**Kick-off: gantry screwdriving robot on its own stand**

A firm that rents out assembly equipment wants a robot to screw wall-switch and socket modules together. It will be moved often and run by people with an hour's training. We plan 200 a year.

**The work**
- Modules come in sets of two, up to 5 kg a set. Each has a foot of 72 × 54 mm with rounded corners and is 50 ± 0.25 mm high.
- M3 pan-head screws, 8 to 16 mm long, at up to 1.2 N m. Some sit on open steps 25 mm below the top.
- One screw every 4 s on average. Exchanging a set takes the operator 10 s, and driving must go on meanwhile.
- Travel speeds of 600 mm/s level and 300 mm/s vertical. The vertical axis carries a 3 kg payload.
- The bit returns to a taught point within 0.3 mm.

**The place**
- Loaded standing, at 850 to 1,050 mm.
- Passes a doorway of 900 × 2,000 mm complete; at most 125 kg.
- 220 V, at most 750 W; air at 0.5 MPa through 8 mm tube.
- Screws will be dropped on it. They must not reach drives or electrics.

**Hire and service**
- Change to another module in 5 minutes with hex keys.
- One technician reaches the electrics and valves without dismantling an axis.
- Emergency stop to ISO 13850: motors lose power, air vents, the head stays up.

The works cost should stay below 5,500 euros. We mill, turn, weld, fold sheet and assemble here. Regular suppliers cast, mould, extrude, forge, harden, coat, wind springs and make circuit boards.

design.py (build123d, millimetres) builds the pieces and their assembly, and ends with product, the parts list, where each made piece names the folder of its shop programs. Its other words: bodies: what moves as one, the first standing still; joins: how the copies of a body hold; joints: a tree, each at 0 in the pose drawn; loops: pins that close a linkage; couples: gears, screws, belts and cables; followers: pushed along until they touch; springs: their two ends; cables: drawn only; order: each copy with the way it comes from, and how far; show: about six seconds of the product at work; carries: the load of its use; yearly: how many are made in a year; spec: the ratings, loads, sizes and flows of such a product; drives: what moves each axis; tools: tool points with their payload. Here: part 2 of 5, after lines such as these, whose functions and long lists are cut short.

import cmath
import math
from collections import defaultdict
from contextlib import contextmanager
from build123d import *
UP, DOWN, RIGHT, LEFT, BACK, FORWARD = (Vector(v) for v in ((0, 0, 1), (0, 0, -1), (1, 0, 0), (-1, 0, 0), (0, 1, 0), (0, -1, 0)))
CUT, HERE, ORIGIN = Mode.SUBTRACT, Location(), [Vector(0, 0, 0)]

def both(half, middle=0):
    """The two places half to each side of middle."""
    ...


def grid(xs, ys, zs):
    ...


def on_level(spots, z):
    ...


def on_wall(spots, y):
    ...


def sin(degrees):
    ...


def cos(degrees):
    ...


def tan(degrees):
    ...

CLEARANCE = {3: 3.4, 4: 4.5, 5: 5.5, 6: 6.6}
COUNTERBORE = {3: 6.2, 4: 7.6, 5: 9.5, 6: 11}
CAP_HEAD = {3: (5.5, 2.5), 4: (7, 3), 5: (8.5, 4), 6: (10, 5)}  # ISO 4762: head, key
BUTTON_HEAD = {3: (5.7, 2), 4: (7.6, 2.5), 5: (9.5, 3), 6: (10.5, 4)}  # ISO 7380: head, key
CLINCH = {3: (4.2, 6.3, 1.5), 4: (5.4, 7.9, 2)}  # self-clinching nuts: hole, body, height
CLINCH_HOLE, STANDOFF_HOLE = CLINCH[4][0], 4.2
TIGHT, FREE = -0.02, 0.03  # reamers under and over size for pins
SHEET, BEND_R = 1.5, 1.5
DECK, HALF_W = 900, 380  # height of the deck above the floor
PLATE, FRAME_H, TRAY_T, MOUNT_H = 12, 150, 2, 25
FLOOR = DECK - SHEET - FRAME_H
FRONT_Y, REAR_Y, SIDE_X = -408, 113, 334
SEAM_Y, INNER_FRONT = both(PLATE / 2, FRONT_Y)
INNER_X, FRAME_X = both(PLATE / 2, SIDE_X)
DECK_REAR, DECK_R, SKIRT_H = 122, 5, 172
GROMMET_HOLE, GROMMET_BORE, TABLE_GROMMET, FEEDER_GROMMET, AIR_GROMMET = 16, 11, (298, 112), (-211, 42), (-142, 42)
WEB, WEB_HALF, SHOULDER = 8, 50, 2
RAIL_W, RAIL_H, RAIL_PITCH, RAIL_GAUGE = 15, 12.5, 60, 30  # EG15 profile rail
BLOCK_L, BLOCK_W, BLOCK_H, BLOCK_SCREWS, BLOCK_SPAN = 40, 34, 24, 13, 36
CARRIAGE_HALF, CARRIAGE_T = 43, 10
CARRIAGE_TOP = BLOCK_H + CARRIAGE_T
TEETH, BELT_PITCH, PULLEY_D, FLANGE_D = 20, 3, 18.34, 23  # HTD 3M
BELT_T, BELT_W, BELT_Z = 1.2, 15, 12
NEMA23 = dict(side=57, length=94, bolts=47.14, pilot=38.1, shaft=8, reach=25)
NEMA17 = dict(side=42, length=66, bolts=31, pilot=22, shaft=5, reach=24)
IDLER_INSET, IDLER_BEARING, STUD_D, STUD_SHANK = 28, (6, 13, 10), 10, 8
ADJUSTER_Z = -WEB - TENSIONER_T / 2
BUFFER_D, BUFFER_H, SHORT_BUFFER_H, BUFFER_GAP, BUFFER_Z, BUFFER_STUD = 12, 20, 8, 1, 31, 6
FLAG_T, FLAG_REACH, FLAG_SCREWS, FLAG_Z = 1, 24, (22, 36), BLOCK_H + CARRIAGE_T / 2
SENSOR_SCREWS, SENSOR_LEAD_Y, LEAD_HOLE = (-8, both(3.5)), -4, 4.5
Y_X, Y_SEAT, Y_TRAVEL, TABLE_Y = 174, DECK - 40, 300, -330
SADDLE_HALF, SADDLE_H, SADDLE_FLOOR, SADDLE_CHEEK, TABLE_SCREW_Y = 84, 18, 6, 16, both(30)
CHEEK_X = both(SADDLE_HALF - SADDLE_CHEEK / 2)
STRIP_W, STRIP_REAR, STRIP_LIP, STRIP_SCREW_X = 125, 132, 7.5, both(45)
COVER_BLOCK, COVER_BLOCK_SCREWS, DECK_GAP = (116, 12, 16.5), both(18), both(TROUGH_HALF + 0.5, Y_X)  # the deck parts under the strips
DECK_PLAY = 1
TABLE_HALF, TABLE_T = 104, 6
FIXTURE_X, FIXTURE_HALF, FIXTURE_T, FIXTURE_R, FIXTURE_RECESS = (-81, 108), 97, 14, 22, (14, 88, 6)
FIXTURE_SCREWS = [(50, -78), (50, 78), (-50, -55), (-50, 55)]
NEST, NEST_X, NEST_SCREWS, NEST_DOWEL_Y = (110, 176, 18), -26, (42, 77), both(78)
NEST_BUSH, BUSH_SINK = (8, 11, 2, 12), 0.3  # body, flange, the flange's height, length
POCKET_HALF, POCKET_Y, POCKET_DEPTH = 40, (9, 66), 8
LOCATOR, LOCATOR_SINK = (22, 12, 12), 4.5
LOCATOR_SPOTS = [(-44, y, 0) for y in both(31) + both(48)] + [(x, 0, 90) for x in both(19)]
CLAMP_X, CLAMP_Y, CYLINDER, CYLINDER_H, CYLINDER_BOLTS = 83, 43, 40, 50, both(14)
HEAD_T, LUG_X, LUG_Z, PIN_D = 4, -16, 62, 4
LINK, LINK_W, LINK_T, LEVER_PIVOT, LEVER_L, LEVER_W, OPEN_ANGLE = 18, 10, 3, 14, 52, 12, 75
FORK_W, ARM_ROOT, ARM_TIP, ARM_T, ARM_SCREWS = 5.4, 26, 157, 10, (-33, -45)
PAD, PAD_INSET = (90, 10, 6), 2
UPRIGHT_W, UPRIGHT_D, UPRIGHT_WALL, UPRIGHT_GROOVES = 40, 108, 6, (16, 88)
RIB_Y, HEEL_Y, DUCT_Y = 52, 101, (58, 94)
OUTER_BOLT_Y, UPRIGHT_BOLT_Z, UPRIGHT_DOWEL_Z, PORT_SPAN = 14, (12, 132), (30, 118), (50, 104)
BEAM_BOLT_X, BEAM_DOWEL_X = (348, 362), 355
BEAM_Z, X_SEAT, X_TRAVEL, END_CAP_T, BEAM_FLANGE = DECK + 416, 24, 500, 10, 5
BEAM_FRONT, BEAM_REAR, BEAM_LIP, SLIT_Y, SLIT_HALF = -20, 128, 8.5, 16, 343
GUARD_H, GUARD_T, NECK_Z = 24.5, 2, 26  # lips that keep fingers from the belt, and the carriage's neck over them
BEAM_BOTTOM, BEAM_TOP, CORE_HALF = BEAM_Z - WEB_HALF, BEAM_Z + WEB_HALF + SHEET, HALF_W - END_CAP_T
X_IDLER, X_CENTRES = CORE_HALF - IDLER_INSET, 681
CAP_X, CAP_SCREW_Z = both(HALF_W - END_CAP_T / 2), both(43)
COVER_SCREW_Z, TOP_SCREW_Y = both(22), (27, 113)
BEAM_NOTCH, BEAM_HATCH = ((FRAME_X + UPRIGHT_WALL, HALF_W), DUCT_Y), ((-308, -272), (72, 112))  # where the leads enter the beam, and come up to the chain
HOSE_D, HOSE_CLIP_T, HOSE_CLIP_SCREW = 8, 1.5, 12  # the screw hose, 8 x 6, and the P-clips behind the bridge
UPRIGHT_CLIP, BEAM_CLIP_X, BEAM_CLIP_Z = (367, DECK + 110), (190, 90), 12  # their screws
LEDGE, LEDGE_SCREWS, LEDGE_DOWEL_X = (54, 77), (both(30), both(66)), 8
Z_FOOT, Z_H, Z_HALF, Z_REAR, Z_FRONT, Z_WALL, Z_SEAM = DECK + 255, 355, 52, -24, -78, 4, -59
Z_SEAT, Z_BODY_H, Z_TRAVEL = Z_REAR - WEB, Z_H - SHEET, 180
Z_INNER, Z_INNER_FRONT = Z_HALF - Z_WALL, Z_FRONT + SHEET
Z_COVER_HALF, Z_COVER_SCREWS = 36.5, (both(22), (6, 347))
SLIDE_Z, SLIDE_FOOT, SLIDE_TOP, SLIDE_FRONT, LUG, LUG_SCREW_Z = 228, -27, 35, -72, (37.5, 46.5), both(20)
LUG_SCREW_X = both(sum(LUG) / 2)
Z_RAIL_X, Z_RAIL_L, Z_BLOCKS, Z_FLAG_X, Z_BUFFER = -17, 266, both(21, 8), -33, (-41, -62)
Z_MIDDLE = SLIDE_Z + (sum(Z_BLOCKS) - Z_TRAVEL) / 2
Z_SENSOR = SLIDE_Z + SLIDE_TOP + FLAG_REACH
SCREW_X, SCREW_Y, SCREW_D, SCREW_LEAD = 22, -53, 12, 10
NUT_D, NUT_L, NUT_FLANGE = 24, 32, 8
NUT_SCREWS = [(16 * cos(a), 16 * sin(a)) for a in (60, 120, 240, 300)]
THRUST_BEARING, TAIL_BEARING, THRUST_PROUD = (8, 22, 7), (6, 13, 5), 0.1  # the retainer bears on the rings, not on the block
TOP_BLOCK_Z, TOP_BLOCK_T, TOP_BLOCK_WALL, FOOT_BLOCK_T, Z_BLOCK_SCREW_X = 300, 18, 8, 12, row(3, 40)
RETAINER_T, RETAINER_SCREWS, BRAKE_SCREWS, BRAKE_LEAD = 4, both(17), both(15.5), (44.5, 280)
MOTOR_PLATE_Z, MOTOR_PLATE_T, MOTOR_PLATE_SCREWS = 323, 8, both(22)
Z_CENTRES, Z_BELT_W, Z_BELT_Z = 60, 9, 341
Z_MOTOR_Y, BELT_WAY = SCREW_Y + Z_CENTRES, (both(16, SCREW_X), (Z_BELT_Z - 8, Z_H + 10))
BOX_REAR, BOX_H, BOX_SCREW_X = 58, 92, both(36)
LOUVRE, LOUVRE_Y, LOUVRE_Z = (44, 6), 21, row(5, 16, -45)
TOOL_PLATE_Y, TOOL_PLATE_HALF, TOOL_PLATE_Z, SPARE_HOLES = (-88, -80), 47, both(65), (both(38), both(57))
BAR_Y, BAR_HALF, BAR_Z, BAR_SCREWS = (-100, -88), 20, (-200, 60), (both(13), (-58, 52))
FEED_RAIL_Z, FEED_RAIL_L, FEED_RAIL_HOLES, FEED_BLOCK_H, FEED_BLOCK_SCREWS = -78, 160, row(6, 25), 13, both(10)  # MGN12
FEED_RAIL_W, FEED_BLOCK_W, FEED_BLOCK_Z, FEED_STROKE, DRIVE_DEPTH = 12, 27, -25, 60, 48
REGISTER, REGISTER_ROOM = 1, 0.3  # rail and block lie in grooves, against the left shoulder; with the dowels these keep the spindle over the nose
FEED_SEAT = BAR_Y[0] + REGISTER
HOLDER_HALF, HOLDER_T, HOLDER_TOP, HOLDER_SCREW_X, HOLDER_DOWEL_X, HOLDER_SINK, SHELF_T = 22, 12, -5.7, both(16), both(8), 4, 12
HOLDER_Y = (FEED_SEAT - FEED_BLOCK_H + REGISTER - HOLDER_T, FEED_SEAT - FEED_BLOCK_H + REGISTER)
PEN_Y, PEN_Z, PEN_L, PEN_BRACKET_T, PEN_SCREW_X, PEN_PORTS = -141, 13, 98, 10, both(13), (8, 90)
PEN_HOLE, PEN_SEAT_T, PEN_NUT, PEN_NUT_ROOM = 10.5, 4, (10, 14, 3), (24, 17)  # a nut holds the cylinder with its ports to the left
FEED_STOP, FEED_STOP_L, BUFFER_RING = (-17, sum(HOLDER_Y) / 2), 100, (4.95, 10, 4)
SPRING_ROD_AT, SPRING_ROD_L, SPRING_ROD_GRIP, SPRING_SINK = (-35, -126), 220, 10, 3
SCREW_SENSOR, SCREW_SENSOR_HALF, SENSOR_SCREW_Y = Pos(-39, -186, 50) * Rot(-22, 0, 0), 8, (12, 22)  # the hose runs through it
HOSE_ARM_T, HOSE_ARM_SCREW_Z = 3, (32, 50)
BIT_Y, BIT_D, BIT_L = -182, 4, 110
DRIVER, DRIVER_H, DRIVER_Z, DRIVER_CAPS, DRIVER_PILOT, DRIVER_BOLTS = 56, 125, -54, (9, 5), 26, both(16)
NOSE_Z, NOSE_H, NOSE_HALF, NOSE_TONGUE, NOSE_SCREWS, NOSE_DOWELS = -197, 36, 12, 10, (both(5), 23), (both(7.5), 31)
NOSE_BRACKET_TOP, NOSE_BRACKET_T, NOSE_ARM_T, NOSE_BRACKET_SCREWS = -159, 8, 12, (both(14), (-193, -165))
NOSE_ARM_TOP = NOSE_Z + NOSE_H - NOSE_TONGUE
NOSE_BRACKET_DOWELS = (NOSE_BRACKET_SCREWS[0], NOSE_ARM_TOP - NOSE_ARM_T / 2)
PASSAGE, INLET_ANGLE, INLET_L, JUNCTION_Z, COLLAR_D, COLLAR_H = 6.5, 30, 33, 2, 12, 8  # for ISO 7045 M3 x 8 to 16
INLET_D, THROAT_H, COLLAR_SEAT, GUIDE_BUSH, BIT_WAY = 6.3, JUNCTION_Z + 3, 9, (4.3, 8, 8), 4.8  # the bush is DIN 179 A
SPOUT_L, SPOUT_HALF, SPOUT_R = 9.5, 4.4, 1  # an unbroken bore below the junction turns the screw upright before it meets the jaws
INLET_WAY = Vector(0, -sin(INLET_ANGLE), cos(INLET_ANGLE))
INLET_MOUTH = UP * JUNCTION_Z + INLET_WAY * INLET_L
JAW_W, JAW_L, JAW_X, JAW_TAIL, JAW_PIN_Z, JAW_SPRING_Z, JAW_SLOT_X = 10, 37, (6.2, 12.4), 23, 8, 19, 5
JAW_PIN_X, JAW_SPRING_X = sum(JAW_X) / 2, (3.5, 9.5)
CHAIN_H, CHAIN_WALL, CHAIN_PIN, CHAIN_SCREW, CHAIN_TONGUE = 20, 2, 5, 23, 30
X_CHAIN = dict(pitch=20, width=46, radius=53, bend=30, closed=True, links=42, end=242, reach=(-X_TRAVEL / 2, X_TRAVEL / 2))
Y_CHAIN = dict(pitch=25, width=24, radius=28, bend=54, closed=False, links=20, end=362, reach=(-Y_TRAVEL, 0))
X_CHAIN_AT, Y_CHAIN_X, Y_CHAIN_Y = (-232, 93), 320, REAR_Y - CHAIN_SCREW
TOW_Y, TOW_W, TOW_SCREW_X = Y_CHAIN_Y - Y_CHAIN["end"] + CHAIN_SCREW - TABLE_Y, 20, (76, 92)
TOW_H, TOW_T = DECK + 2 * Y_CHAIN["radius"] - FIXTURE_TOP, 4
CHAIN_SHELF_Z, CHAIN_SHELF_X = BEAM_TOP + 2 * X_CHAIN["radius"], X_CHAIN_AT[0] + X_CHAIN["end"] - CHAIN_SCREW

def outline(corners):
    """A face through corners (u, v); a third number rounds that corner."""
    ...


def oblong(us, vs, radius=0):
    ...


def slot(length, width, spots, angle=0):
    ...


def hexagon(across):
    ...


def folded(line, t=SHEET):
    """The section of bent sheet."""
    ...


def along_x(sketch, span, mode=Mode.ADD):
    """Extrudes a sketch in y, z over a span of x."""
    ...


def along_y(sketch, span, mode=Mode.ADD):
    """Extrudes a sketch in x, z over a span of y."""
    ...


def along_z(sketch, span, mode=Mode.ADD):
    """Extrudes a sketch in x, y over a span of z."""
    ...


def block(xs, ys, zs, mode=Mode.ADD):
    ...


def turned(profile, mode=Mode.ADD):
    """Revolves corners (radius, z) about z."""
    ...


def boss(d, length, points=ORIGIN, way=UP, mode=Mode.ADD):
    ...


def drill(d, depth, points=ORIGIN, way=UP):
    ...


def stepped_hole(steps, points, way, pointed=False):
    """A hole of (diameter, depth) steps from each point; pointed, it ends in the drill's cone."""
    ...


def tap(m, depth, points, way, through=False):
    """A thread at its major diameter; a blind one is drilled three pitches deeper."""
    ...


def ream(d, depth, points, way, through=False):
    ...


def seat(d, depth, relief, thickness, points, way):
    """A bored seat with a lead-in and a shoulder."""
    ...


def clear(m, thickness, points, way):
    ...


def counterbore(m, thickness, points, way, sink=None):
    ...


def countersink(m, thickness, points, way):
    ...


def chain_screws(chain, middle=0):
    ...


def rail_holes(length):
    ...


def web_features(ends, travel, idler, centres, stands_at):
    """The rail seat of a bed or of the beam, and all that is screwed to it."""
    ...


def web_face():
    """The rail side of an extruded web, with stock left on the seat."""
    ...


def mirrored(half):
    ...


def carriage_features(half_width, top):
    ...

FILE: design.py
def make_cover_block():
    """It carries the strip and shuts its end against fingers; the deck's edges pass under it."""
    length, width, height = COVER_BLOCK
    with BuildPart() as piece:
        block(both(DECK_GAP[1] - Y_X - DECK_PLAY), both(width / 2), (0, height))
        block(both(length / 2), both(width / 2), (SHEET + DECK_PLAY, height))
        counterbore(4, height, grid(COVER_BLOCK_SCREWS, 0, height), DOWN)
        tap(3, 8, grid(STRIP_SCREW_X, 0, height), DOWN)
    return piece.part


def make_cover_strip():
    half = STRIP_W / 2
    with BuildPart() as piece:
        along_y(folded([(half, -STRIP_LIP), (half, 0, BEND_R), (-half, 0, BEND_R), (-half, -STRIP_LIP)]), (SEAM_Y, STRIP_REAR))
        clear(3, SHEET, grid(STRIP_SCREW_X, (FRONT_Y, REAR_Y), 0), DOWN)
    return piece.part


def make_table():
    with BuildPart() as piece:
        along_z(oblong(both(SADDLE_HALF), both(TABLE_HALF), 2), (0, TABLE_T))
        countersink(5, TABLE_T, grid(CHEEK_X, TABLE_SCREW_Y, TABLE_T), DOWN)
        ream(4 + FREE, TABLE_T, grid(CHEEK_X, 0, 0), UP, through=True)
        tap(5, TABLE_T, on_level(FIXTURE_SCREWS, TABLE_T), DOWN, through=True)
        ream(6 + TIGHT, TABLE_T, grid(NEST_X, NEST_DOWEL_Y, TABLE_T), DOWN, through=True)
    return piece.part


FIXTURE_SINK = 7.5


def fixture_features(side):
    inner, outer = FIXTURE_X
    along_z(outline([(inner, -FIXTURE_HALF, 3), (outer, -FIXTURE_HALF, FIXTURE_R), (outer, FIXTURE_HALF, FIXTURE_R), (inner, FIXTURE_HALF, 3)]), (0, FIXTURE_T))
    along_z(oblong(both(FIXTURE_RECESS[0], inner), both(FIXTURE_RECESS[1] / 2), 6.5), (0, FIXTURE_RECESS[2]), CUT)  # to prise it off its dowels
    counterbore(5, FIXTURE_T, on_level(FIXTURE_SCREWS, FIXTURE_T), DOWN, sink=FIXTURE_SINK)
    ream(6 + FREE, FIXTURE_T, grid(NEST_X, NEST_DOWEL_Y, 0), UP, through=True)
    body, flange, rim, _ = NEST_BUSH
    stepped_hole([(flange + 0.5, 0), (flange + 0.5, rim + BUSH_SINK), (body + TIGHT, rim + BUSH_SINK), (body + TIGHT, FIXTURE_T)],
                 grid(both(NEST_SCREWS[0], NEST_X), both(NEST_SCREWS[1]), 0), UP)
    tap(4, FIXTURE_T, [c + p for c in grid(CLAMP_X, both(CLAMP_Y), FIXTURE_T) for p in grid(CYLINDER_BOLTS, CYLINDER_BOLTS, 0)], DOWN, through=True)
    tap(4, FIXTURE_T, grid(TOW_SCREW_X, side * TOW_Y, FIXTURE_T), DOWN, through=True)


def make_left_fixture_base():
    with BuildPart() as piece:
        fixture_features(-1)
    return piece.part


def make_right_fixture_base():
    with BuildPart() as piece:
        fixture_features(1)
    return piece.part


def make_nest_bush():
    """The nest's screws pull its flange against the laminate."""
    body, flange, rim, length = NEST_BUSH
    with BuildPart() as piece:
        turned([(2.5, 0), (flange / 2, 0), (flange / 2, rim), (body / 2, rim), (body / 2, length), (2.5, length)])
    return piece.part


def make_nest():
    width, length, height = NEST
    floor = height - POCKET_DEPTH
    with BuildPart() as piece:
        along_z(oblong(both(width / 2), both(length / 2), 2), (0, height))
        for side in both(1):
            near, far = side * POCKET_Y[0], side * POCKET_Y[1]
            along_z(oblong(both(POCKET_HALF), sorted((near, far)), 3.5), (floor, height), CUT)
            along_z(oblong((12 - POCKET_HALF, POCKET_HALF - 8), sorted((near + 8 * side, far - 8 * side)), 3.5), (floor - 1.5, floor), CUT)
        with Locations(*[Location((x, y, height), (0, 0, angle)) for x, y, angle in LOCATOR_SPOTS]):
            Box(LOCATOR[0] + 2, LOCATOR[1] + 0.1, 2 * POCKET_DEPTH, mode=CUT)
        counterbore(3, floor, [Vector(x, y, 0) for x, y, _ in LOCATOR_SPOTS], UP, sink=LOCATOR_SINK)
        counterbore(5, height, grid(both(NEST_SCREWS[0]), both(NEST_SCREWS[1]), height), DOWN)
        ream(6 + FREE, 10, grid(0, NEST_DOWEL_Y, 0), UP)
    return piece.part


def make_locator():
    length, width, height = LOCATOR
    with BuildPart() as piece:
        along_z(oblong(both(length / 2), both(width / 2), 1), (0, height))
        tap(3, 8, ORIGIN, UP)
    return piece.part


def make_clamp_head():
    with BuildPart() as piece:
        along_z(oblong(both(CYLINDER / 2 + 1), both(CYLINDER / 2), 4), (0, HEAD_T))
        block(both(LINK_W / 2, LUG_X), both(LEVER_W / 2), (HEAD_T, LUG_Z - CYLINDER_H + LINK_W / 2))
        drill(11, HEAD_T)
        clear(4, HEAD_T, grid(CYLINDER_BOLTS, CYLINDER_BOLTS, 0), UP)
        ream(PIN_D + FREE, LEVER_W, grid(LUG_X, LEVER_W / 2, LUG_Z - CYLINDER_H), FORWARD, through=True)
    return piece.part


def make_clamp_link():
    with BuildPart() as piece:
        along_y(slot(LINK + LINK_W, LINK_W, [(0, LINK / 2)], 90), both(LINK_T / 2))
        ream(PIN_D + TIGHT, LINK_T, grid(0, LINK_T / 2, (0, LINK)), FORWARD, through=True)
    return piece.part


def make_clamp_lever():
    half = LEVER_W / 2
    with BuildPart() as piece:
        block((-LEVER_L, 0), both(half), both(half))
        boss(LEVER_W, LEVER_W, grid(0, half, 0), FORWARD)
        along_z(slot(22, FORK_W, [(2.5, 0)]), both(half), CUT)  # the fork for the rod's eye
        ream(PIN_D + TIGHT, LEVER_W, grid(0, half, 0), FORWARD, through=True)
        ream(PIN_D + FREE, LEVER_W, grid(-LEVER_PIVOT, half, 0), FORWARD, through=True)
        counterbore(4, LEVER_W, grid(ARM_SCREWS, 0, half), DOWN)
    return piece.part


def make_clamp_arm():
    inner, outer = both(LEVER_W / 2, CLAMP_Y)
    finger = [(-ARM_ROOT, outer, 2), (-ARM_TIP, outer, 3), (-ARM_TIP, inner, 3), (-LEVER_L, inner, 5.5)]
    with BuildPart() as piece:
        along_z(outline(finger + [(x, -y, r) for x, y, r in finger[::-1]]), (-ARM_T, 0))
        tap(4, ARM_T, grid(ARM_SCREWS, both(CLAMP_Y), 0), DOWN, through=True)
    return piece.part


def make_clamp_pad():
    with BuildPart() as piece:
        along_z(oblong((0, PAD[0]), both(PAD[1] / 2), 3), (-PAD[2], 0))
    return piece.part


def make_tow_bracket():
    heel, riser, chain, under = TOW_SCREW_X[0] - 7, both(3, FIXTURE_X[1] - 1), Y_CHAIN_X - Y_X, TOW_H - TOW_T
    tip = chain + Y_CHAIN["width"] / 2
    with BuildPart() as piece:
        along_y(outline([(heel, 0), (riser[1], 0, 1), (riser[1], under, 3.2), (tip, under), (tip, TOW_H), (riser[0], TOW_H, 3), (riser[0], TOW_T, 3.2), (heel, TOW_T)]), both(TOW_W / 2))
        clear(4, TOW_T, grid(TOW_SCREW_X, 0, 0), UP)
        tap(3, TOW_T, grid(chain_screws(Y_CHAIN, chain), 0, TOW_H), DOWN, through=True)
    return piece.part


# ================================================================ Bridge
UPRIGHT_Z = (DECK - SKIRT_H - FLOOR, BEAM_BOTTOM - FLOOR)


def upright_section():
    with BuildSketch() as sketch:
        add(oblong((0, UPRIGHT_W), (0, UPRIGHT_D), 2))
        for ys in ((UPRIGHT_WALL, 2 * RIB_Y - DUCT_Y[0]), DUCT_Y):
            add(oblong((UPRIGHT_WALL, UPRIGHT_W - UPRIGHT_WALL), ys, 3), mode=CUT)
        with Locations(*grid((0, UPRIGHT_W), UPRIGHT_GROOVES, 0)):
            RectangleRounded(2, 2, 0.5, mode=CUT)
    return sketch.sketch


def upright_features():
    along_z(upright_section(), UPRIGHT_Z)
    clear(6, UPRIGHT_W, grid(0, OUTER_BOLT_Y, UPRIGHT_BOLT_Z), RIGHT)
    tap(6, 16, grid(0, HEEL_Y, UPRIGHT_BOLT_Z), RIGHT)
    ream(6 + FREE, 10, grid(0, RIB_Y, UPRIGHT_DOWEL_Z), RIGHT)
    tap(6, 17, grid(tuple(x - FRAME_X for x in BEAM_BOLT_X), (RIB_Y, HEEL_Y), UPRIGHT_Z[1]), DOWN)
    ream(4 + TIGHT, 8, grid(BEAM_DOWEL_X - FRAME_X, (RIB_Y, HEEL_Y), UPRIGHT_Z[1]), DOWN)


def make_right_upright():
    with BuildPart() as piece:
        upright_features()
        along_x(oblong(DUCT_Y, PORT_SPAN, 5.5), (0, UPRIGHT_WALL + 3), CUT)  # the leads' way into the duct
        tap(4, 8, grid(UPRIGHT_CLIP[0] - FRAME_X, UPRIGHT_D, UPRIGHT_CLIP[1] - FLOOR), FORWARD)
    return piece.part


def make_left_upright():
    with BuildPart() as piece:
        upright_features()
        mirror(about=Plane.YZ, mode=Mode.REPLACE)
    return piece.part


BEAM_BOLTS = tuple(side * x for side in both(1) for x in BEAM_BOLT_X)


def core_section():
    depth, inner = X_SEAT - BEAM_REAR + SHEET, WEB_HALF - BEAM_FLANGE
    flange = [(CAP_SCREW_Z[1] - 6, -WEB, 0.5), (CAP_SCREW_Z[1] - 6, ADJUSTER_Z - 6, 3), (inner, ADJUSTER_Z - 6, 1), (inner, depth, 1), (WEB_HALF, depth, 2)]
    lip = [(WEB_HALF, GUARD_H, 0.8), (WEB_HALF - GUARD_T, GUARD_H, 0.8), (WEB_HALF - GUARD_T, SHOULDER, 1)]
    return outline(lip + web_face() + mirrored(lip) + mirrored(flange) + flange)


def make_beam_core():
    rib, heel = X_SEAT - RIB_Y, X_SEAT - HEEL_Y
    with BuildPart() as piece:
        along_x(core_section(), both(CORE_HALF))
        web_features(both(CORE_HALF), X_TRAVEL, X_IDLER, X_CENTRES, 0)
        clear(6, BEAM_FLANGE, grid(BEAM_BOLTS, -WEB_HALF, (rib, heel)), BACK)
        ream(4 + FREE, BEAM_FLANGE, grid(both(BEAM_DOWEL_X), -WEB_HALF, (rib, heel)), BACK, through=True)
        drill(COUNTERBORE[6], BEAM_FLANGE, grid(BEAM_BOLTS, WEB_HALF, (rib, heel)), FORWARD)  # ways for the bolts and their key
        along_y(oblong(BEAM_NOTCH[0], sorted(X_SEAT - y for y in BEAM_NOTCH[1]), 5.5), (-WEB_HALF, BEAM_FLANGE - WEB_HALF), CUT)
        along_y(oblong(BEAM_HATCH[0], sorted(X_SEAT - y for y in BEAM_HATCH[1]), 5.5), (WEB_HALF - BEAM_FLANGE, WEB_HALF), CUT)
        tap(3, BEAM_FLANGE, grid(X_CHAIN_AT[0] - CHAIN_SCREW, WEB_HALF, chain_screws(X_CHAIN, X_SEAT - X_CHAIN_AT[1])), FORWARD, through=True)
        for way in (LEFT, RIGHT):
            tap(5, 12, grid(-way.X * CORE_HALF, CAP_SCREW_Z, ADJUSTER_Z), way)
    return piece.part


def make_end_cap():
    with BuildPart() as piece:
        along_x(oblong((BEAM_FRONT + SHEET, BEAM_REAR - SHEET), both(WEB_HALF), 2), (-END_CAP_T, 0))
        countersink(5, END_CAP_T, grid(0, X_SEAT - ADJUSTER_Z, CAP_SCREW_Z + (0,)), LEFT)
        tap(3, 8, grid(-END_CAP_T / 2, BEAM_FRONT + SHEET, COVER_SCREW_Z), BACK)
        tap(3, 8, grid(-END_CAP_T / 2, BEAM_REAR - SHEET, COVER_SCREW_Z), FORWARD)
        for way in (UP, DOWN):  # turned over, it serves the other end
            tap(3, 8, grid(-END_CAP_T / 2, TOP_SCREW_Y, -way.Z * WEB_HALF), way)
    return piece.part


def beam_cover_features():
    half = WEB_HALF + SHEET
    along_x(folded([(BEAM_LIP, half), (0, half, BEND_R), (0, -half, BEND_R), (BEAM_LIP, -half)]), both(HALF_W))
    clear(3, SHEET, grid(CAP_X, 0, COVER_SCREW_Z), BACK)


def make_beam_cover():
    with BuildPart() as piece:
        beam_cover_features()
    return piece.part


def make_beam_rear_cover():
    with BuildPart() as piece:
        beam_cover_features()
        drill(CLINCH_HOLE, SHEET, grid(BEAM_CLIP_X, 0, BEAM_CLIP_Z), BACK)
        mirror(about=Plane.XZ, mode=Mode.REPLACE)
    return piece.part


def make_beam_top_cover():
    with BuildPart() as piece:
        block(both(HALF_W), (BEAM_FRONT + BEAM_LIP + 0.5, BEAM_REAR - BEAM_LIP - 0.5), (-SHEET, 0))
        along_z(oblong(both(SLIT_HALF), (BEAM_FRONT, SLIT_Y), 2), (-SHEET, 0), CUT)
        along_z(oblong(*BEAM_HATCH, 5.5), (-SHEET, 0), CUT)
        clear(3, SHEET, grid(CAP_X, TOP_SCREW_Y, 0) + grid(X_CHAIN_AT[0] - CHAIN_SCREW, chain_screws(X_CHAIN, X_CHAIN_AT[1]), 0), DOWN)
    return piece.part


def make_x_carriage():
    top = X_SEAT - Z_REAR
    with BuildPart() as piece:
        for side in both(1):  # ledges that reach round the front cover
            block(both(CARRIAGE_HALF - 6), (side * LEDGE[0], side * LEDGE[1]), (CARRIAGE_TOP, top))
        carriage_features(LEDGE[1], CARRIAGE_TOP)
        for side in both(1):
            block(both(CARRIAGE_HALF), (side * (RAIL_GAUGE + BLOCK_W / 2), side * LEDGE[1]), (BLOCK_H, NECK_Z), CUT)
        clear(5, top - BLOCK_H, grid(*LEDGE_SCREWS, top), DOWN)
        ream(4 + TIGHT, 7, grid(LEDGE_DOWEL_X, LEDGE_SCREWS[1], top), DOWN)
    return piece.part


# ================================================================ Z unit
LEDGE_HEIGHTS = tuple(BEAM_Z - Z_FOOT + z for z in LEDGE_SCREWS[1])
Z_BLOCK_SCREW_Z = (FOOT_BLOCK_T / 2, TOP_BLOCK_Z + TOP_BLOCK_T / 2)
MOTOR_PLATE_MIDDLE = MOTOR_PLATE_Z + MOTOR_PLATE_T / 2


def z_section(stock=0):
    """The housing's extrusion; stock is left on its floor, which is the rail's seat."""
    wall = [(Z_INNER, Z_SEAT - stock), (Z_INNER, Z_FRONT, 0.5), (Z_HALF, Z_FRONT, 3), (Z_HALF, Z_REAR, 1)]
    with BuildSketch() as sketch:
        add(outline(wall + mirrored(wall)))
        with Locations(*grid(both(Z_HALF), Z_SEAM, 0)):
            RectangleRounded(1.6, 1.5, 0.4, mode=CUT)
    return sketch.sketch


def make_z_housing():
    with BuildPart() as piece:
        along_z(z_section(), (0, Z_BODY_H))
        along_y(oblong(*BELT_WAY, 5.5), (Z_SEAT, Z_REAR), CUT)  # the belt's way
        tap(4, WEB, [p + UP * Z_MIDDLE for p in grid(Z_RAIL_X, Z_REAR, rail_holes(Z_RAIL_L))], FORWARD, through=True)
        tap(5, WEB, grid(LEDGE_SCREWS[0], Z_REAR, LEDGE_HEIGHTS), FORWARD, through=True)
        ream(4 + FREE, WEB, grid(LEDGE_DOWEL_X, Z_REAR, LEDGE_HEIGHTS), FORWARD, through=True)
        counterbore(4, WEB, grid(Z_BLOCK_SCREW_X, Z_REAR, Z_BLOCK_SCREW_Z), FORWARD)
        counterbore(4, WEB, grid(MOTOR_PLATE_SCREWS, Z_SEAT, MOTOR_PLATE_MIDDLE), BACK)
        tap(3, WEB, grid(tuple(Z_FLAG_X + x for x in SENSOR_SCREWS[1]), Z_REAR, Z_SENSOR - SENSOR_SCREWS[0]), FORWARD, through=True)
        drill(LEAD_HOLE, WEB, on_wall([(Z_FLAG_X + SENSOR_LEAD_Y, Z_SENSOR), BRAKE_LEAD], Z_REAR), FORWARD)
    return piece.part


def make_z_slide():
    back, rail_face, height = Z_SEAT - 2, Z_SEAT - BLOCK_H, (SLIDE_FOOT, SLIDE_TOP)
    lug = [(LUG[0], SLIDE_FRONT), (LUG[0], TOOL_PLATE_Y[1]), (LUG[1], TOOL_PLATE_Y[1]), (LUG[1], back)]
    with BuildPart() as piece:
        along_z(outline(lug + mirrored(lug)), height)
        block(both(BLOCK_W / 2 + 1, Z_RAIL_X), (rail_face, back), height, CUT)
        block((LUG[1] - 6, LUG[1]), (back - 8, back), height, CUT)  # passes the brake's lead
        block((Z_RAIL_X, LUG[1]), (rail_face, back), (SLIDE_FOOT, 0), CUT)
        for right, floor in ((LUG[0], SLIDE_FRONT), (2 * LUG[1], SLIDE_FRONT + 8)):  # at the end of its travel it stands round the brake
            along_y(oblong((SCREW_X - 19, right), (2 * SLIDE_FOOT, 0), 9.5), (floor, back), CUT)
        counterbore(4, rail_face - SLIDE_FRONT, grid(both(BLOCK_SCREWS, Z_RAIL_X), SLIDE_FRONT, Z_BLOCKS), BACK, sink=SLIDE_SINK)
        seat(NUT_D + 0.05, NUT_L + 0.5, SCREW_D + 2, SLIDE_TOP, grid(SCREW_X, SCREW_Y, SLIDE_TOP), DOWN)
        tap(4, 10, [p + Vector(SCREW_X, SCREW_Y) for p in on_level(NUT_SCREWS, SLIDE_TOP)], DOWN)
        tap(3, 6, grid(tuple(Z_FLAG_X + x for x in FLAG_SCREWS), Z_SEAT - FLAG_Z, SLIDE_TOP), DOWN)
        tap(4, 10, grid(LUG_SCREW_X, TOOL_PLATE_Y[1], LUG_SCREW_Z), BACK)
        ream(4 + TIGHT, 7, grid(LUG_SCREW_X, TOOL_PLATE_Y[1], 0), BACK)
    return piece.part


SLIDE_SINK, TAIL_FLOAT = 10.5, 0.5


def make_top_block():
    half, wall, top = Z_INNER - 0.5, Z_INNER_FRONT + TOP_BLOCK_WALL, Z_BODY_H - TOP_BLOCK_Z
    with BuildPart() as piece:
        along_x(outline([(Z_INNER_FRONT, 0), (Z_SEAT, 0), (Z_SEAT, TOP_BLOCK_T), (wall, TOP_BLOCK_T), (wall, top), (Z_INNER_FRONT, top)]), both(half))
        seat(THRUST_BEARING[1], 2 * THRUST_BEARING[2] - THRUST_PROUD, 18, TOP_BLOCK_T, grid(SCREW_X, SCREW_Y, TOP_BLOCK_T), DOWN)
        tap(4, 8, grid(*Z_BUFFER, 0), UP)
        tap(3, 8, [p + RIGHT * SCREW_X for p in grid(RETAINER_SCREWS, SCREW_Y, TOP_BLOCK_T)], DOWN)
        tap(4, 10, grid(Z_BLOCK_SCREW_X, Z_SEAT, TOP_BLOCK_T / 2), FORWARD)
        tap(3, TOP_BLOCK_WALL, grid(Z_COVER_SCREWS[0], Z_INNER_FRONT, Z_COVER_SCREWS[1][1] - TOP_BLOCK_Z), BACK, through=True)
        tap(3, 8, grid(BOX_SCREW_X, wall - TOP_BLOCK_WALL / 2, top), DOWN)
    return piece.part


def make_foot_block():
    with BuildPart() as piece:
        block(both(Z_INNER - 0.5), (Z_INNER_FRONT, Z_SEAT), (0, FOOT_BLOCK_T))
        seat(TAIL_BEARING[1], TAIL_BEARING[2] + 2 * TAIL_FLOAT, TAIL_BEARING[1] - 2, TAIL_BEARING[2] + 3, grid(SCREW_X, SCREW_Y, FOOT_BLOCK_T), DOWN)
        tap(4, 7.5, grid(*Z_BUFFER, FOOT_BLOCK_T), DOWN)
        tap(3, 7, [p + Vector(SCREW_X, SCREW_Y) for p in grid(BRAKE_SCREWS, BRAKE_SCREWS, FOOT_BLOCK_T)[1:3]], DOWN)
        tap(4, 10, grid(Z_BLOCK_SCREW_X, Z_SEAT, FOOT_BLOCK_T / 2), FORWARD)
        tap(3, 8, grid(Z_COVER_SCREWS[0], Z_INNER_FRONT, Z_COVER_SCREWS[1][0]), BACK)
    return piece.part


def make_bearing_retainer():
    with BuildPart() as piece:
        along_z(oblong(both(22), both(13.5), 5), (0, RETAINER_T))
        drill(18, RETAINER_T)
        clear(3, RETAINER_T, grid(RETAINER_SCREWS, 0, 0), UP)
    return piece.part


def make_motor_plate():
    """The motor slides in slots: forward to take the belt, back to tension it."""
    bolts, slack, pull = NEMA17["bolts"] / 2, 4, 1
    middle = Z_MOTOR_Y + (pull - slack) / 2
    screws = grid(both(bolts, SCREW_X), both(bolts, middle), 0)
    with BuildPart() as piece:
        along_z(oblong(both(Z_INNER - 1), (Z_REAR, BOX_REAR - SHEET), 2), (0, MOTOR_PLATE_T))
        for width, spots, floor in ((NEMA17["pilot"] + 0.2, [(SCREW_X, middle)], 0), (CLEARANCE[3], screws, 0), (COUNTERBORE[3], screws, MOTOR_PLATE_T - 3.5)):
            along_z(slot(width + slack + pull, width, spots, 90), (floor, MOTOR_PLATE_T), CUT)
        tap(4, 10, grid(MOTOR_PLATE_SCREWS, Z_REAR, MOTOR_PLATE_T / 2), BACK)
        tap(4, 10, grid(MOTOR_PLATE_SCREWS, BOX_REAR - SHEET, MOTOR_PLATE_T / 2), FORWARD)
    return piece.part


def make_z_cover():
    with BuildPart() as piece:
        along_y(oblong(both(Z_COVER_HALF), (0, Z_BODY_H), 2), (0, SHEET))
        clear(3, SHEET, grid(Z_COVER_SCREWS[0], 0, Z_COVER_SCREWS[1]), BACK)
    return piece.part


def make_louvred_box():
    corner = SHEET + BEND_R + 1
    with BuildPart() as piece:
        along_y(folded([(Z_HALF, -BOX_H), (Z_HALF, 0, BEND_R), (-Z_HALF, 0, BEND_R), (-Z_HALF, -BOX_H)]), (Z_REAR + 0.3, BOX_REAR - corner))
        along_x(folded([(BOX_REAR, -40), (BOX_REAR, 0, BEND_R), (Z_REAR - 2, 0)]), both(Z_HALF - corner))
        along_z(outline([(-Z_HALF, Z_REAR - 2), (-Z_HALF, Z_FRONT, 3), (Z_HALF, Z_FRONT, 3), (Z_HALF, Z_REAR - 2)]), (-SHEET, 0))
        along_x(slot(*LOUVRE, [(LOUVRE_Y, z) for z in LOUVRE_Z]), both(Z_HALF), CUT)
        clear(3, SHEET, grid(BOX_SCREW_X, Z_INNER_FRONT + TOP_BLOCK_WALL / 2, 0), DOWN)
        clear(4, SHEET, grid(MOTOR_PLATE_SCREWS, BOX_REAR, MOTOR_PLATE_MIDDLE - Z_H), FORWARD)
    return piece.part


def make_chain_shelf():
    screw = Z_FOOT + MOTOR_PLATE_MIDDLE - CHAIN_SHELF_Z
    chain = X_CHAIN_AT[1] - BOX_REAR
    with BuildPart() as piece:
        along_x(folded([(0, screw + 8), (0, -SHEET, BEND_R), (chain + X_CHAIN["width"] / 2, -SHEET)]), both(Z_INNER - 2))
        clear(4, SHEET, grid(MOTOR_PLATE_SCREWS, 0, screw), BACK)
        drill(CLINCH[3][0], SHEET, grid(CHAIN_SHELF_X, chain_screws(X_CHAIN, chain), 0), DOWN)
    return piece.part


# ================================================================ Tool
def make_tool_plate():
    front, back = TOOL_PLATE_Y
    with BuildPart() as piece:
        along_y(oblong(both(TOOL_PLATE_HALF), TOOL_PLATE_Z, 3), TOOL_PLATE_Y)
        counterbore(4, back - front, grid(LUG_SCREW_X, front, LUG_SCREW_Z), BACK)
        ream(4 + FREE, back - front, grid(LUG_SCREW_X, back, 0), FORWARD, through=True)
        tap(4, back - front, grid(BAR_SCREWS[0], front, BAR_SCREWS[1]), BACK, through=True)
        tap(5, back - front, grid(SPARE_HOLES[0], front, SPARE_HOLES[1]), BACK, through=True)
        tap(3, 8, grid(-TOOL_PLATE_HALF, (front + back) / 2, HOSE_ARM_SCREW_Z), RIGHT)
        for x in Z_COVER_SCREWS[0]:  # grooves that pass the cover's screws
            block(both(4, x), (back - 1, back), TOOL_PLATE_Z, CUT)
    return piece.part


BAR_SINK = 6.5

def make_rail_bar():
    front, back = BAR_Y
    with BuildPart() as piece:
        along_y(oblong(both(BAR_HALF), BAR_Z, 1), BAR_Y)
        block((-FEED_RAIL_W / 2, FEED_RAIL_W / 2 + REGISTER_ROOM), (front, FEED_SEAT), BAR_Z, CUT)
        counterbore(4, back - front, grid(BAR_SCREWS[0], front, BAR_SCREWS[1]), BACK, sink=BAR_SINK)
        tap(3, back - FEED_SEAT, [p + UP * FEED_RAIL_Z for p in grid(0, FEED_SEAT, FEED_RAIL_HOLES)], BACK, through=True)
        tap(4, back - front, grid(NOSE_BRACKET_SCREWS[0], front, NOSE_BRACKET_SCREWS[1]), BACK, through=True)
        ream(4 + TIGHT, back - front, grid(NOSE_BRACKET_DOWELS[0], front, NOSE_BRACKET_DOWELS[1]), BACK, through=True)
        counterbore(4, back - front, grid(PEN_SCREW_X, back, PEN_Z - PEN_BRACKET_T / 2), FORWARD)
    return piece.part


SPRING_EAR = 8


def make_cylinder_bracket():
    """It also seats the return spring, and the feed's buffers strike it from both sides."""
    root, (x, y), tip = BAR_Y[0], SPRING_ROD_AT, PEN_Y - 11
    with BuildPart() as piece:
        along_z(outline([(-BAR_HALF, root), (x - SPRING_EAR, y + SPRING_EAR, 5), (x - SPRING_EAR, y - SPRING_EAR, 5), (-10, tip, 4), (12, tip, 4),
                         (12, root - 20, 8), (BAR_HALF - 2, root - 14, 4), (BAR_HALF - 2, root)]), (-PEN_BRACKET_T, 0))
        along_z(oblong(both(PEN_NUT_ROOM[0]), both(PEN_NUT_ROOM[1], PEN_Y), 6.5), (-PEN_BRACKET_T, -PEN_SEAT_T), CUT)  # for the nut and its spanner
        drill(PEN_HOLE, PEN_SEAT_T, grid(0, PEN_Y, 0), DOWN)
        clear(5, PEN_BRACKET_T, grid(*FEED_STOP, 0), DOWN)
        counterbore(6, PEN_BRACKET_T, grid(x, y, 0), DOWN, sink=SPRING_SINK)
        tap(4, 10, grid(PEN_SCREW_X, root, -PEN_BRACKET_T / 2), FORWARD)
    return piece.part


def make_holder_plate():
    foot, top = DRIVER_Z - FEED_BLOCK_Z, HOLDER_TOP - FEED_BLOCK_Z
    with BuildPart() as piece:
        along_y(outline([(-HOLDER_HALF, foot), (HOLDER_HALF, foot), (HOLDER_HALF, top, 1), (-HOLDER_HALF, top, 1)]), (-HOLDER_T, 0))
        block((-FEED_BLOCK_W / 2, FEED_BLOCK_W / 2 + REGISTER_ROOM), (-REGISTER, 0), (foot, top), CUT)
        counterbore(3, HOLDER_T, grid(FEED_BLOCK_SCREWS, -HOLDER_T, FEED_BLOCK_SCREWS), BACK, sink=HOLDER_SINK)
        tap(4, 10, grid(HOLDER_SCREW_X, -HOLDER_T / 2, foot), UP)
        ream(4 + FREE, 7, grid(HOLDER_DOWEL_X, -HOLDER_T / 2, foot), UP)
        tap(5, 18, grid(FEED_STOP[0], -HOLDER_T / 2, top), DOWN)
    return piece.part


def make_driver_shelf():
    root, x, y = HOLDER_Y[1] - BIT_Y, SPRING_ROD_AT[0], SPRING_ROD_AT[1] - BIT_Y
    ear = [(x - SPRING_EAR, root, 5), (x - SPRING_EAR, y - SPRING_EAR, 5), (-HOLDER_HALF, y - SPRING_EAR, 6.5)]
    with BuildPart() as piece:
        along_z(outline([*ear, (-HOLDER_HALF, -HOLDER_HALF, 5), (HOLDER_HALF, -HOLDER_HALF, 5), (HOLDER_HALF, root)]), (-SHELF_T, 0))
        ream(DRIVER_PILOT + 0.05, SHELF_T, ORIGIN, DOWN, through=True)
        counterbore(4, SHELF_T, grid(DRIVER_BOLTS, DRIVER_BOLTS, -SHELF_T) + grid(HOLDER_SCREW_X, root - HOLDER_T / 2, -SHELF_T), UP)
        ream(4 + TIGHT, SHELF_T, grid(HOLDER_DOWEL_X, root - HOLDER_T / 2, 0), DOWN, through=True)
        tap(5, SHELF_T, grid(0, PEN_Y - BIT_Y, 0), DOWN, through=True)
        tap(6, SHELF_T, grid(x, y, 0), DOWN, through=True)
    return piece.part


def make_spring_rod():  # M6 at both ends
    with BuildPart() as piece:
        boss(6, SPRING_ROD_L)
        chamfer(piece.edges().filter_by(GeomType.CIRCLE), 0.5)
    return piece.part


def make_spring(size):  # the room that its coils take
    return make_ring(size["outer"] - 2 * size["wire"], size["outer"], size["fitted_length"])


HOSE_ARM_SCREWS = grid(-TOOL_PLATE_HALF, sum(TOOL_PLATE_Y) / 2, HOSE_ARM_SCREW_Z)
SCREW_SENSOR_SCREWS = [(SCREW_SENSOR * Pos(-SCREW_SENSOR_HALF, y)).position for y in SENSOR_SCREW_Y]


def make_hose_arm():
    root, heel, top, tip = TOOL_PLATE_Y[1], HOSE_ARM_SCREW_Z[0] - 5, HOSE_ARM_SCREW_Z[1] + 5, SCREW_SENSOR_SCREWS[0] + FORWARD * 5
    with BuildPart() as piece:
        along_x(outline([(root, heel, 2), (root, top, 2), (tip.Y, tip.Z + 5, 2), (tip.Y, tip.Z - 8, 2)]), (-TOOL_PLATE_HALF - HOSE_ARM_T, -TOOL_PLATE_HALF))
        clear(3, HOSE_ARM_T, HOSE_ARM_SCREWS + SCREW_SENSOR_SCREWS, LEFT)
    return piece.part


def make_nose_bracket():
    nose = BIT_Y - BAR_Y[0]
    side = [(NOSE_HALF, nose + 17, 2), (BAR_HALF, -NOSE_BRACKET_T), (BAR_HALF, 0)]
    with BuildPart() as piece:
        along_z(outline(side + mirrored(side)), (-NOSE_ARM_T, 0))
        block(both(BAR_HALF), (-NOSE_BRACKET_T, 0), (BAR_Z[0] - NOSE_ARM_TOP, NOSE_BRACKET_TOP - NOSE_ARM_TOP))
        clear(4, NOSE_BRACKET_T, grid(NOSE_BRACKET_SCREWS[0], 0, tuple(z - NOSE_ARM_TOP for z in NOSE_BRACKET_SCREWS[1])), FORWARD)
        ream(4 + FREE, 7, grid(NOSE_BRACKET_DOWELS[0], 0, NOSE_BRACKET_DOWELS[1] - NOSE_ARM_TOP), FORWARD)
        counterbore(4, NOSE_ARM_T, grid(NOSE_SCREWS[0], nose + NOSE_SCREWS[1], -NOSE_ARM_T), UP)
        ream(4 + TIGHT, NOSE_ARM_T, grid(NOSE_DOWELS[0], nose + NOSE_DOWELS[1], 0), DOWN, through=True)
    return piece.part


NOSE_BACK, NOSE_BROW, JAW_PIN_L, DRIFT_HOLE, SPRING_SEAT, JAW_LAND = 10, 8.5, 18, 2.5, 4.4, 3
DRIFT_SPOTS, DRIFT_L = grid(both(JAW_PIN_X), NOSE_BACK - JAW_PIN_L, JAW_PIN_Z), 14


def make_nose():
    crest = INLET_MOUTH.Y + (NOSE_H - INLET_MOUTH.Z) / tan(INLET_ANGLE)
    brow = (INLET_MOUTH.Y - NOSE_BROW * cos(INLET_ANGLE), INLET_MOUTH.Z - NOSE_BROW * sin(INLET_ANGLE))
    tail, under = NOSE_DOWELS[1] + 5, NOSE_H - NOSE_TONGUE
    with BuildPart() as piece:
        along_x(outline([(-JAW_W / 2, -SPOUT_L), (JAW_W / 2, -SPOUT_L), (NOSE_BACK, 0), (NOSE_BACK, under, 5.5), (tail, under), (tail, NOSE_H), (crest, NOSE_H),
                         brow, (brow[0], 14, 8), (-NOSE_BACK, 1, 12)]), both(NOSE_HALF))
        for way in (LEFT, RIGHT):
            along_y(oblong(sorted((way.X * SPOUT_HALF, way.X * NOSE_H)), (-NOSE_H, 0), SPOUT_R), both(NOSE_H), CUT)
            for start, floor in ((-5, JAW_X[0] - 0.02), (JAW_LAND, JAW_SLOT_X)):  # the land centres the shut jaw; above it the tail swings in
                along_x(oblong(both(JAW_W / 2 + 0.1), (start, JAW_TAIL + 4), 3.2), (way.X * floor, way.X * NOSE_HALF), CUT)
            drill(SPRING_SEAT, JAW_SLOT_X, grid(way.X * JAW_SPRING_X[0], 0, JAW_SPRING_Z), way)
        drill(BIT_WAY, NOSE_H)
        ream(GUIDE_BUSH[1] + TIGHT, GUIDE_BUSH[2], grid(0, 0, NOSE_H), DOWN)
        stepped_hole([(PASSAGE, 0), (PASSAGE, SPOUT_L + THROAT_H)], [DOWN * SPOUT_L], UP, pointed=True)
        stepped_hole([(INLET_D, 0), (INLET_D, INLET_L)], [INLET_MOUTH], -INLET_WAY, pointed=True)
        ream(COLLAR_D + TIGHT, COLLAR_SEAT, [INLET_MOUTH], -INLET_WAY)
        ream(2 + TIGHT, JAW_PIN_L, grid(both(JAW_PIN_X), NOSE_BACK, JAW_PIN_Z), FORWARD, through=True)
        stepped_hole([(DRIFT_HOLE, 0), (DRIFT_HOLE, DRIFT_L)], [p + FORWARD * DRIFT_L for p in DRIFT_SPOTS], BACK, pointed=True)  # to drive the pins out
        tap(4, NOSE_TONGUE, grid(*NOSE_SCREWS, NOSE_H), DOWN, through=True)
        ream(4 + FREE, NOSE_TONGUE, grid(*NOSE_DOWELS, NOSE_H), DOWN, through=True)
    return piece.part


# The screw's tip is in its hole before its head spreads the jaws; a head that is sunk by s takes a screw s + 8 long
JAW_TOP, JAW_FUNNEL, FUNNEL_L, JAW_MOUTH, MOUTH_L, THROAT_ANGLE = -SPOUT_L - 0.5, 7.5, 3, 3.2, 2.5, 40
JAW_TIP, JAW_TAPER_Z = (2.5, 3), -24
JAW_THROAT = [(JAW_FUNNEL / 2, JAW_TOP), (PASSAGE / 2, JAW_TOP - FUNNEL_L), (PASSAGE / 2, MOUTH_L - JAW_L + (PASSAGE - JAW_MOUTH) / 2 / tan(THROAT_ANGLE / 2)),
              (JAW_MOUTH / 2, MOUTH_L - JAW_L), (JAW_MOUTH / 2, -JAW_L)]


def make_jaw():
    inner, outer = JAW_X
    taper = [(JAW_TIP[1], -JAW_L), (JAW_W / 2, JAW_TAPER_Z), (JAW_W / 2, JAW_TAIL)]
    with BuildPart() as piece:
        along_y(outline([(0, -JAW_L), (JAW_TIP[0], -JAW_L), (outer, -4), (outer, JAW_TAIL, 1), (inner, JAW_TAIL), (inner, JAW_TOP, 1.6), (0, JAW_TOP)]), both(JAW_W / 2))
        along_x(outline(taper + mirrored(taper)), (0, outer), Mode.INTERSECT)
        turned([(0, JAW_TOP), *JAW_THROAT, (0, -JAW_L)], CUT)
        ream(2 + FREE, JAW_W, grid(JAW_PIN_X, JAW_W / 2, JAW_PIN_Z), FORWARD, through=True)
        drill(SPRING_SEAT, JAW_SPRING_X[1] - inner, grid(inner, 0, JAW_SPRING_Z), RIGHT)
    return piece.part


JAW_SPRING = dict(wire=0.6, outer=4, active_coils=5, free_length=8, fitted_length=JAW_SPRING_X[1] - JAW_SPRING_X[0])  # 13 N keeps the jaws shut against the blast


# ================================================================ Bought: fasteners
def shank(m, length, top=0):
    tip = min(0.12 * m, 0.6)
    return [(0, -length), (m / 2 - tip, -length), (m / 2, tip - length), (m / 2, top)]


def make_cap_screw(m, length):
    head, key = CAP_HEAD[m]
    with BuildPart() as piece:
        turned([*shank(m, length), (head / 2, 0), (head / 2, 0.9 * m), (0.45 * head, m), (0, m)])
        along_z(hexagon(key), (0.45 * m, m), CUT)
    return piece.part


def make_button_screw(m, length):
    head, key = BUTTON_HEAD[m]
    with BuildPart() as piece:
        turned([*shank(m, length), (head / 2, 0), (head / 2, 0.1 * m), (0.33 * head, 0.55 * m, 0.3 * m), (0, 0.55 * m)])
        along_z(hexagon(key), (0.22 * m, m), CUT)
    return piece.part


def make_sunk_screw(m, length):
    with BuildPart() as piece:
        turned([*shank(m, length, -0.62 * m), (1.12 * m, 0), (0, 0)])
        along_z(hexagon(BUTTON_HEAD[m][1]), (-0.44 * m, 0), CUT)
    return piece.part


def make_set_screw(m, length):
    with BuildPart() as piece:
        turned([*shank(m, length), (0, 0)])
        along_z(hexagon(m / 2), (-0.45 * m, 0), CUT)
    return piece.part


def make_dowel(d, length):
    with BuildPart() as piece:
        boss(d, length)
        chamfer(piece.edges().filter_by(GeomType.CIRCLE), d / 10)
    return piece.part


def make_nut(m, across, height):
    with BuildPart() as piece:
        along_z(hexagon(across), (0, height))
        drill(m, height)
    return piece.part


def make_insert_nut(m, across, height, overall):
    with BuildPart() as piece:
        add(make_nut(m, across, height))
        turned([(m / 2, height), (across / 2 - 0.3, height), (across / 2 - 1, overall), (m / 2, overall)])
    return piece.part


def make_ring(bore, outside, height):
    """Washers, pillars, ring nuts, and the room of a coil spring."""
    with BuildPart() as piece:
        boss(outside, height)
        drill(bore, height)
    return piece.part


def make_clinch_nut(m):
    hole, body, height = CLINCH[m]
    with BuildPart() as piece:
        turned([(m / 2, -0.9), (hole / 2, -0.9), (hole / 2, 0), (body / 2, 0), (body / 2, height), (m / 2, height)])
    return piece.part


def make_earth_stud():
    with BuildPart() as piece:
        boss(4, 8)
        chamfer(piece.edges().filter_by(GeomType.CIRCLE).sort_by(Axis.Z)[-1], 0.5)
    return piece.part


def make_buffer(height):
    with BuildPart() as piece:
        boss(BUFFER_D, height)
        boss(4, BUFFER_STUD, way=DOWN)
    return piece.part


def make_spacer(length):
    with BuildPart() as piece:
        along_z(hexagon(10), (0, length))
        boss(4, BUFFER_STUD, way=DOWN)
        drill(4, BUFFER_STUD + 1, grid(0, 0, length), DOWN)
    return piece.part


def race(bore, outside):
    return bore + 0.32 * (outside - bore)


def make_inner_ring(bore, outside, width):
    return make_ring(bore, race(bore, outside), width)


def make_outer_ring(bore, outside, width):
    inner, land = race(bore, outside) / 2 + 0.03, (outside - 0.3 * (outside - bore)) / 2
    with BuildPart() as piece:
        turned([(inner, 0.3), (land, 0.3), (land, 0), (outside / 2, 0), (outside / 2, width), (land, width), (land, width - 0.3), (inner, width - 0.3)])
    return piece.part


def make_levelling_foot():
    with BuildPart() as piece:
        turned([(0, 0), (25, 0), (25, 6), (10, 16), (6, 16), (6, 85), (0, 85)])
        along_z(hexagon(17), (16, 23))
    return piece.part


def make_rubber_mount():
    with BuildPart() as piece:
        boss(25, MOUNT_H)
        boss(6, 12, grid(0, 0, MOUNT_H))
        drill(6, 8)
    return piece.part


def make_grommet():
    bore, neck, lip = GROMMET_BORE / 2, GROMMET_HOLE / 2, GROMMET_HOLE / 2 + 2
    with BuildPart() as piece:
        turned([(bore, -2), (lip, -2), (lip, 0), (neck, 0), (neck, SHEET), (lip, SHEET), (lip, SHEET + 2), (bore, SHEET + 2)])
    return piece.part


def make_lead_bush():
    bore, neck = 1.6, LEAD_HOLE / 2 + 0.05
    with BuildPart() as piece:
        turned([(bore, -1), (3, -1), (3, 0), (neck, 0), (neck, WEB - 1), (neck - 0.2, WEB), (bore, WEB - 3)])
    return piece.part


HOSE_EYE = Vector(HOSE_CLIP_SCREW, 0, HOSE_D / 2 + HOSE_CLIP_T)


def make_hose_clip():
    with BuildPart() as piece:
        block((-5, HOSE_EYE.X), both(5), (0, 2 * HOSE_CLIP_T))
        boss(HOSE_D + 2 * HOSE_CLIP_T - 0.1, 10, [HOSE_EYE + FORWARD * 5], BACK)
        drill(HOSE_D, 10, [HOSE_EYE + FORWARD * 5], BACK)
        clear(4, 2 * HOSE_CLIP_T, ORIGIN, UP)
    return piece.part


# ================================================================ Bought: guides and drives
def rail_section(width, height, play=0):
    half, groove = width / 2 + play, 0.7 * height
    side = [(half, 0), (half, groove - 1.5), (half - 1.3, groove), (half, groove + 1.5), (half, height + play)]
    return outline(side + mirrored(side))


def make_rail(length):
    with BuildPart() as piece:
        along_x(rail_section(RAIL_W, RAIL_H), both(length / 2))
        counterbore(4, RAIL_H, grid(rail_holes(length), 0, RAIL_H), DOWN)
    return piece.part


def make_guide_block():
    with BuildPart() as piece:
        block(both(12), both(BLOCK_W / 2), (4.5, BLOCK_H))
        along_x(oblong(both(BLOCK_W / 2 - 0.5), (5, BLOCK_H - 0.7), 1.5), both(BLOCK_L / 2))  # return caps and wipers
        along_x(rail_section(RAIL_W, RAIL_H, 0.04), both(BLOCK_L), CUT)
        drill(4, 6, grid(0, both(BLOCK_SCREWS), BLOCK_H), DOWN)
    return piece.part


def make_feed_rail():
    with BuildPart() as piece:
        along_x(rail_section(12, 8), both(FEED_RAIL_L / 2))
        counterbore(3, 8, grid(FEED_RAIL_HOLES, 0, 8), DOWN)
    return piece.part


def make_feed_block():
    with BuildPart() as piece:
        block(both(16.2), both(13.5), (3, FEED_BLOCK_H))
        block(both(22.7), both(13), (3.3, FEED_BLOCK_H - 0.4))
        along_x(rail_section(12, 8, 0.04), both(30), CUT)
        drill(3, 3.5, grid(FEED_BLOCK_SCREWS, FEED_BLOCK_SCREWS, FEED_BLOCK_H), DOWN)
    return piece.part


def motor_sockets(size):
    """Where the power lead and the encoder lead leave their plugs."""
    return grid(size["side"] / 2 + 8, -8, (26 - size["length"], 8 - size["length"]))


def make_stator(size):
    half, bolts = size["side"] / 2, both(size["bolts"] / 2)
    with BuildPart() as piece:
        along_z(oblong(both(half), both(half), 4), (-size["length"], 0))
        boss(size["pilot"], 1.6)
        for socket in motor_sockets(size):
            block((half, socket.X), both(7, socket.Y), both(5, socket.Z))
        if size is NEMA23:
            with Locations(*grid(both(half), both(half), -5)):
                Box(21, 21, size["length"], align=(Align.CENTER, Align.CENTER, Align.MAX), mode=CUT)
            drill(5, 5, grid(bolts, bolts, 0), DOWN)
        else:
            drill(3, 5, grid(bolts, bolts, 0), DOWN)
        drill(size["shaft"] + 0.1, 10, grid(0, 0, 1.6), DOWN)
        drill(half + 0.4, size["length"] - 33.8, grid(0, 0, -7.9), DOWN)
    return piece.part


FLAT = 0.5


def two_flats(d, span):
    """For a pulley's two set screws."""
    block((d / 2 - FLAT, d), both(d), span, CUT)
    block(both(d), (d / 2 - FLAT, d), span, CUT)


def make_rotor(size):
    with BuildPart() as piece:
        boss(size["side"] / 2, size["length"] - 34, grid(0, 0, -8), DOWN)
        boss(size["shaft"], size["reach"] + 8, grid(0, 0, -8))
        two_flats(size["shaft"], (size["reach"] - 15, size["reach"]))
    return piece.part


def toothed_wheel(bore, belt_width):
    inner, outer = belt_width / 2 + 0.5, belt_width / 2 + 2
    boss(PULLEY_D, 2 * inner, grid(0, 0, -inner))
    with PolarLocations(PULLEY_D / 2 - 0.3, TEETH):
        Cylinder(0.95, 2 * inner, mode=CUT)
    boss(FLANGE_D, outer - inner, grid(0, 0, (-outer, inner)))
    drill(bore, 2 * outer, grid(0, 0, -outer))


def make_pulley(bore, belt_width):
    with BuildPart() as piece:
        toothed_wheel(bore, belt_width)
        for way in (RIGHT, BACK):
            drill(4, PULLEY_D, ORIGIN, way)
    return piece.part


def make_idler():
    _, outside, width = IDLER_BEARING
    with BuildPart() as piece:
        toothed_wheel(outside - 2, BELT_W)
        drill(outside, BELT_W, grid(0, 0, -width / 2))
    return piece.part


def make_belt(centres, width):  # the belt's back, without its teeth
    with BuildPart() as piece:
        with BuildSketch():
            with Locations((centres / 2, 0)):
                SlotCenterToCenter(centres, PULLEY_D + 2 * BELT_T)
                SlotCenterToCenter(centres, PULLEY_D, mode=CUT)
        extrude(amount=width / 2, both=True)
    return piece.part


def make_home_sensor():
    with BuildPart() as piece:
        block(both(3.5), both(6.8), (0, 22))
        block((-12, 0), both(6.8), (0, 3))
        block(both(3.5), both(2.5), (12, 22), CUT)
        drill(3.2, 3, grid(*SENSOR_SCREWS, 0))
    return piece.part


THRUST_TOP, TAIL_TOP = TOP_BLOCK_Z + TOP_BLOCK_T + THRUST_PROUD, FOOT_BLOCK_T - TAIL_FLOAT
THRUST_Z, BRAKE_DISC = THRUST_TOP - 2 * THRUST_BEARING[2], (5, 15)


def make_ball_screw():
    tail, start, end, journal = TAIL_TOP - TAIL_BEARING[2] - 0.5, FOOT_BLOCK_T + 30, Z_BELT_Z + 7, (TAIL_BEARING[0] + 0.006) / 2  # k5
    with BuildPart() as piece:
        turned([(0, tail), (journal - 0.5, tail), (journal, tail + 0.5), (journal, TAIL_TOP), (4, TAIL_TOP),
                (4, start), (SCREW_D / 2, start), (SCREW_D / 2, THRUST_Z), (4, THRUST_Z),
                (4, THRUST_TOP + 11), (3, THRUST_TOP + 11), (3, end - 0.4), (2.6, end), (0, end)])
        two_flats(6, (end - 14, end))
        block((4 - FLAT, 4), both(4), (TAIL_TOP, FOOT_BLOCK_T + BRAKE_DISC[1] + 1), CUT)  # drives the brake's disc
    return piece.part


def make_ball_nut():
    with BuildPart() as piece:
        boss(40, NUT_FLANGE)
        block(both(15), both(20), (0, NUT_FLANGE), Mode.INTERSECT)
        boss(NUT_D, NUT_L, way=DOWN)
        drill(SCREW_D + 0.1, NUT_L + NUT_FLANGE, grid(0, 0, -NUT_L))
        clear(4, NUT_FLANGE, on_level(NUT_SCREWS, 0), UP)
    return piece.part


def make_lock_nut():
    with BuildPart() as piece:
        boss(12, 3)
        along_z(hexagon(13), (3, 8))
        drill(8, 8)
    return piece.part


def make_brake_disc():
    with BuildPart() as piece:
        with BuildSketch(Plane.XY.offset(BRAKE_DISC[0])):
            Circle(13)
            Circle(4.01, mode=CUT)
            add(oblong((4.01 - FLAT, 5), both(4)))
        extrude(amount=BRAKE_DISC[1] - BRAKE_DISC[0])
    return piece.part
